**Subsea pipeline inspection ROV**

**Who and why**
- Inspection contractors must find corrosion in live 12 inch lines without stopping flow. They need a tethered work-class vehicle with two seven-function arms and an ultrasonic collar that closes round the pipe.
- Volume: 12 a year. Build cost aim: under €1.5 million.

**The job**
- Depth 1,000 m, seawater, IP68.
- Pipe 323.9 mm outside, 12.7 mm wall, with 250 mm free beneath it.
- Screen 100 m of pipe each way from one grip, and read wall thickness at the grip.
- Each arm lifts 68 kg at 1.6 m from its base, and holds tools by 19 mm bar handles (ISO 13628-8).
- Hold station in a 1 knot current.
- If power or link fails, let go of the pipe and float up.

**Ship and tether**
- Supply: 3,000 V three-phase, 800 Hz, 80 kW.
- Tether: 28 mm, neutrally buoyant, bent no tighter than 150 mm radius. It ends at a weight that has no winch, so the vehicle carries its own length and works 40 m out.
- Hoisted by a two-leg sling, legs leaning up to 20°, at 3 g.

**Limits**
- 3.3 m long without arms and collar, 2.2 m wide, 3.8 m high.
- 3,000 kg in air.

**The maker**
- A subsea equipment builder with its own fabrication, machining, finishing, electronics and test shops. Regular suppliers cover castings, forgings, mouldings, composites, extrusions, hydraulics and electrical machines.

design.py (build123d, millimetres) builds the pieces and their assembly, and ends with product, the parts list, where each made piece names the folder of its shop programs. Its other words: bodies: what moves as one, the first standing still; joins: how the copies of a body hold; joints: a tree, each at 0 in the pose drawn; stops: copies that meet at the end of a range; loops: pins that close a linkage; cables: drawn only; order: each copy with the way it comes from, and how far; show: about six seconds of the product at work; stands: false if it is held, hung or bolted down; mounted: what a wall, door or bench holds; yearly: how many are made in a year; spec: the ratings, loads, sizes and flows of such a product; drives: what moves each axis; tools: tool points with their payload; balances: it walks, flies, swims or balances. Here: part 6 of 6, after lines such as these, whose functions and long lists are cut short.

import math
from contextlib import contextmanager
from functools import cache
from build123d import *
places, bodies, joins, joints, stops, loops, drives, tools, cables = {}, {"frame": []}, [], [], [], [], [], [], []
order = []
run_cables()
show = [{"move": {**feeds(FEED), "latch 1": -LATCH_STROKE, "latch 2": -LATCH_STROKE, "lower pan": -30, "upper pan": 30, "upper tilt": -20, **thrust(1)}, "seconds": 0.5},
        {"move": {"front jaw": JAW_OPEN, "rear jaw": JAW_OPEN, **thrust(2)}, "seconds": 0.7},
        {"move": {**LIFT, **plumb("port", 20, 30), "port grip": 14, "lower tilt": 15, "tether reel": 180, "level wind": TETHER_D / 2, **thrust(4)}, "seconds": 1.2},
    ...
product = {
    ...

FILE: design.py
    # Rails
    #   3000 V 800 Hz three-phase, 16 A, fused and watched for insulation at the surface: tether, slip ring, breakout box, both transformers.
    #     The tether's earth core is strapped to tower and deck, as are the cases of transformers and pump and the inverters' bottles; each motor's cable has an earth core.
    #   600 V DC, 62 A a transformer, floating, each with an insulation monitor that trips it: by two fused 16 mm single cores to its inverter (80 A peak),
    #     and from the starboard one by a 16 mm cable to the pump (30 A); the thrusters share what the pump leaves of 71 kW.
    #   26 V DC, fused at 20 A: each transformer by a 12 mm cable to its side's pod, whose multiplexer hands it on to the driver board and the instruments.
    #   12 V, 2.5 A: converter in the canister, fed from the starboard pod, for the two pulser boards, which make their own 150 V.
    #   207 bar, 45 l/min: pump, by 18 mm hoses to both valve packs and 20 mm ones to both tool valve blocks, which give the collar 70 bar; each has its own return to the reservoir.
    #     The valve blocks have bottles of their own, away from the 600 V; every bottle and pod has a relief valve, and the canister two.
    #   0.3 bar above the sea: the compensator, by a 12 mm hose to the aft valve bottle and on to the forward one, so that blocks and fittings bear 207 bar at any depth.
    # Data
    #   Each pod's multiplexer has its own fibre to the breakout box and up the tether. It carries the video of that pod's two cameras, and has a port each
    #     for sonar, Doppler log, attitude unit, pan and tilt head, canister, reel and the arm's sensors, and an RS485 bus for the driver board and the two bottles of its side.
    # Drivers and inputs
    #   Seven thrusters, 18 A rated and 26 A peak, with their Hall sensors: an inverter channel, a plug and a 14 mm cable each.
    #   Arm cylinders, vane actuator, wrist motor, grip: a station each of that side's valve pack, whose sixteen 0.5 A coils the pod's driver board switches, by four cables of eight cores.
    #     Their lock valves are the brakes. Each arm's four transducers and two resolvers: a lead each, run with the hoses, to the junction in the valve pack, and from its fifth plug
    #     by a 10 mm cable (26 V, 0.5 A, and RS485) to a socket of that side's pod and a port of its multiplexer. Reel motor: the port pack's eighth station.
    #   Reel encoder, in the slip ring: an 8 mm cable to a socket of the port pod. Level wind, 2.5 A: an 8 mm cable from another gives its own reversing servo drive supply and RS485.
    #     The drive follows the reel's encoder, 28 mm a turn, and reverses at each flange; the reel's valve centres if it lags by half a cable.
    #   Collar: four 22 mm hoses from the tool valve blocks, to open the jaws, shut them, shoot the latches and feed the probes. Each has a gallery of its own in the manifold:
    #     a 6 mm line from the first to each jaw cylinder's rod end and from the second to its tail, one from the third to both latches, and from the fourth to the eight feed cylinders.
    #   Probes: one pulser board has a channel for each of the eight guided-wave sectors, the other for each of the eight normal-beam strips. Each board's third socket
    #     gives the strips' multiplexers supply, bias and three address lines, which pick one of the six probes, or one of the four rings; the rings' echoes are added with the delays
    #     that aim the wave. Two 44 mm cables lead to the junction box, a 12 mm loom round each jaw and a 5 mm lead to each bar.
    #   Lamps (4.2 A each), cameras, pan and tilt heads, sonar, beacon, Doppler log, attitude unit: a pod socket each, by 8 and 10 mm cables, and a switched output of the multiplexer.
    #   The stop button, at the surface, opens the 3000 V contactor: pump and thrusters stop, the arms' valves centre and their lock valves hold them. The tool valves spring back,
    #     as they do when the link is lost: springs withdraw probes and latches, then the accumulator opens the jaws, and the vehicle floats up with the collar in its hand.
    "cables": cables,
    "order": order,
    "show": show,
    "balances": True,
    "stands": False,
    "mounted": ["Pipeline-1"],
    "spec": {"grams": 2480000, "volts": 3000, "watts": 80000, "ip": 68},
}
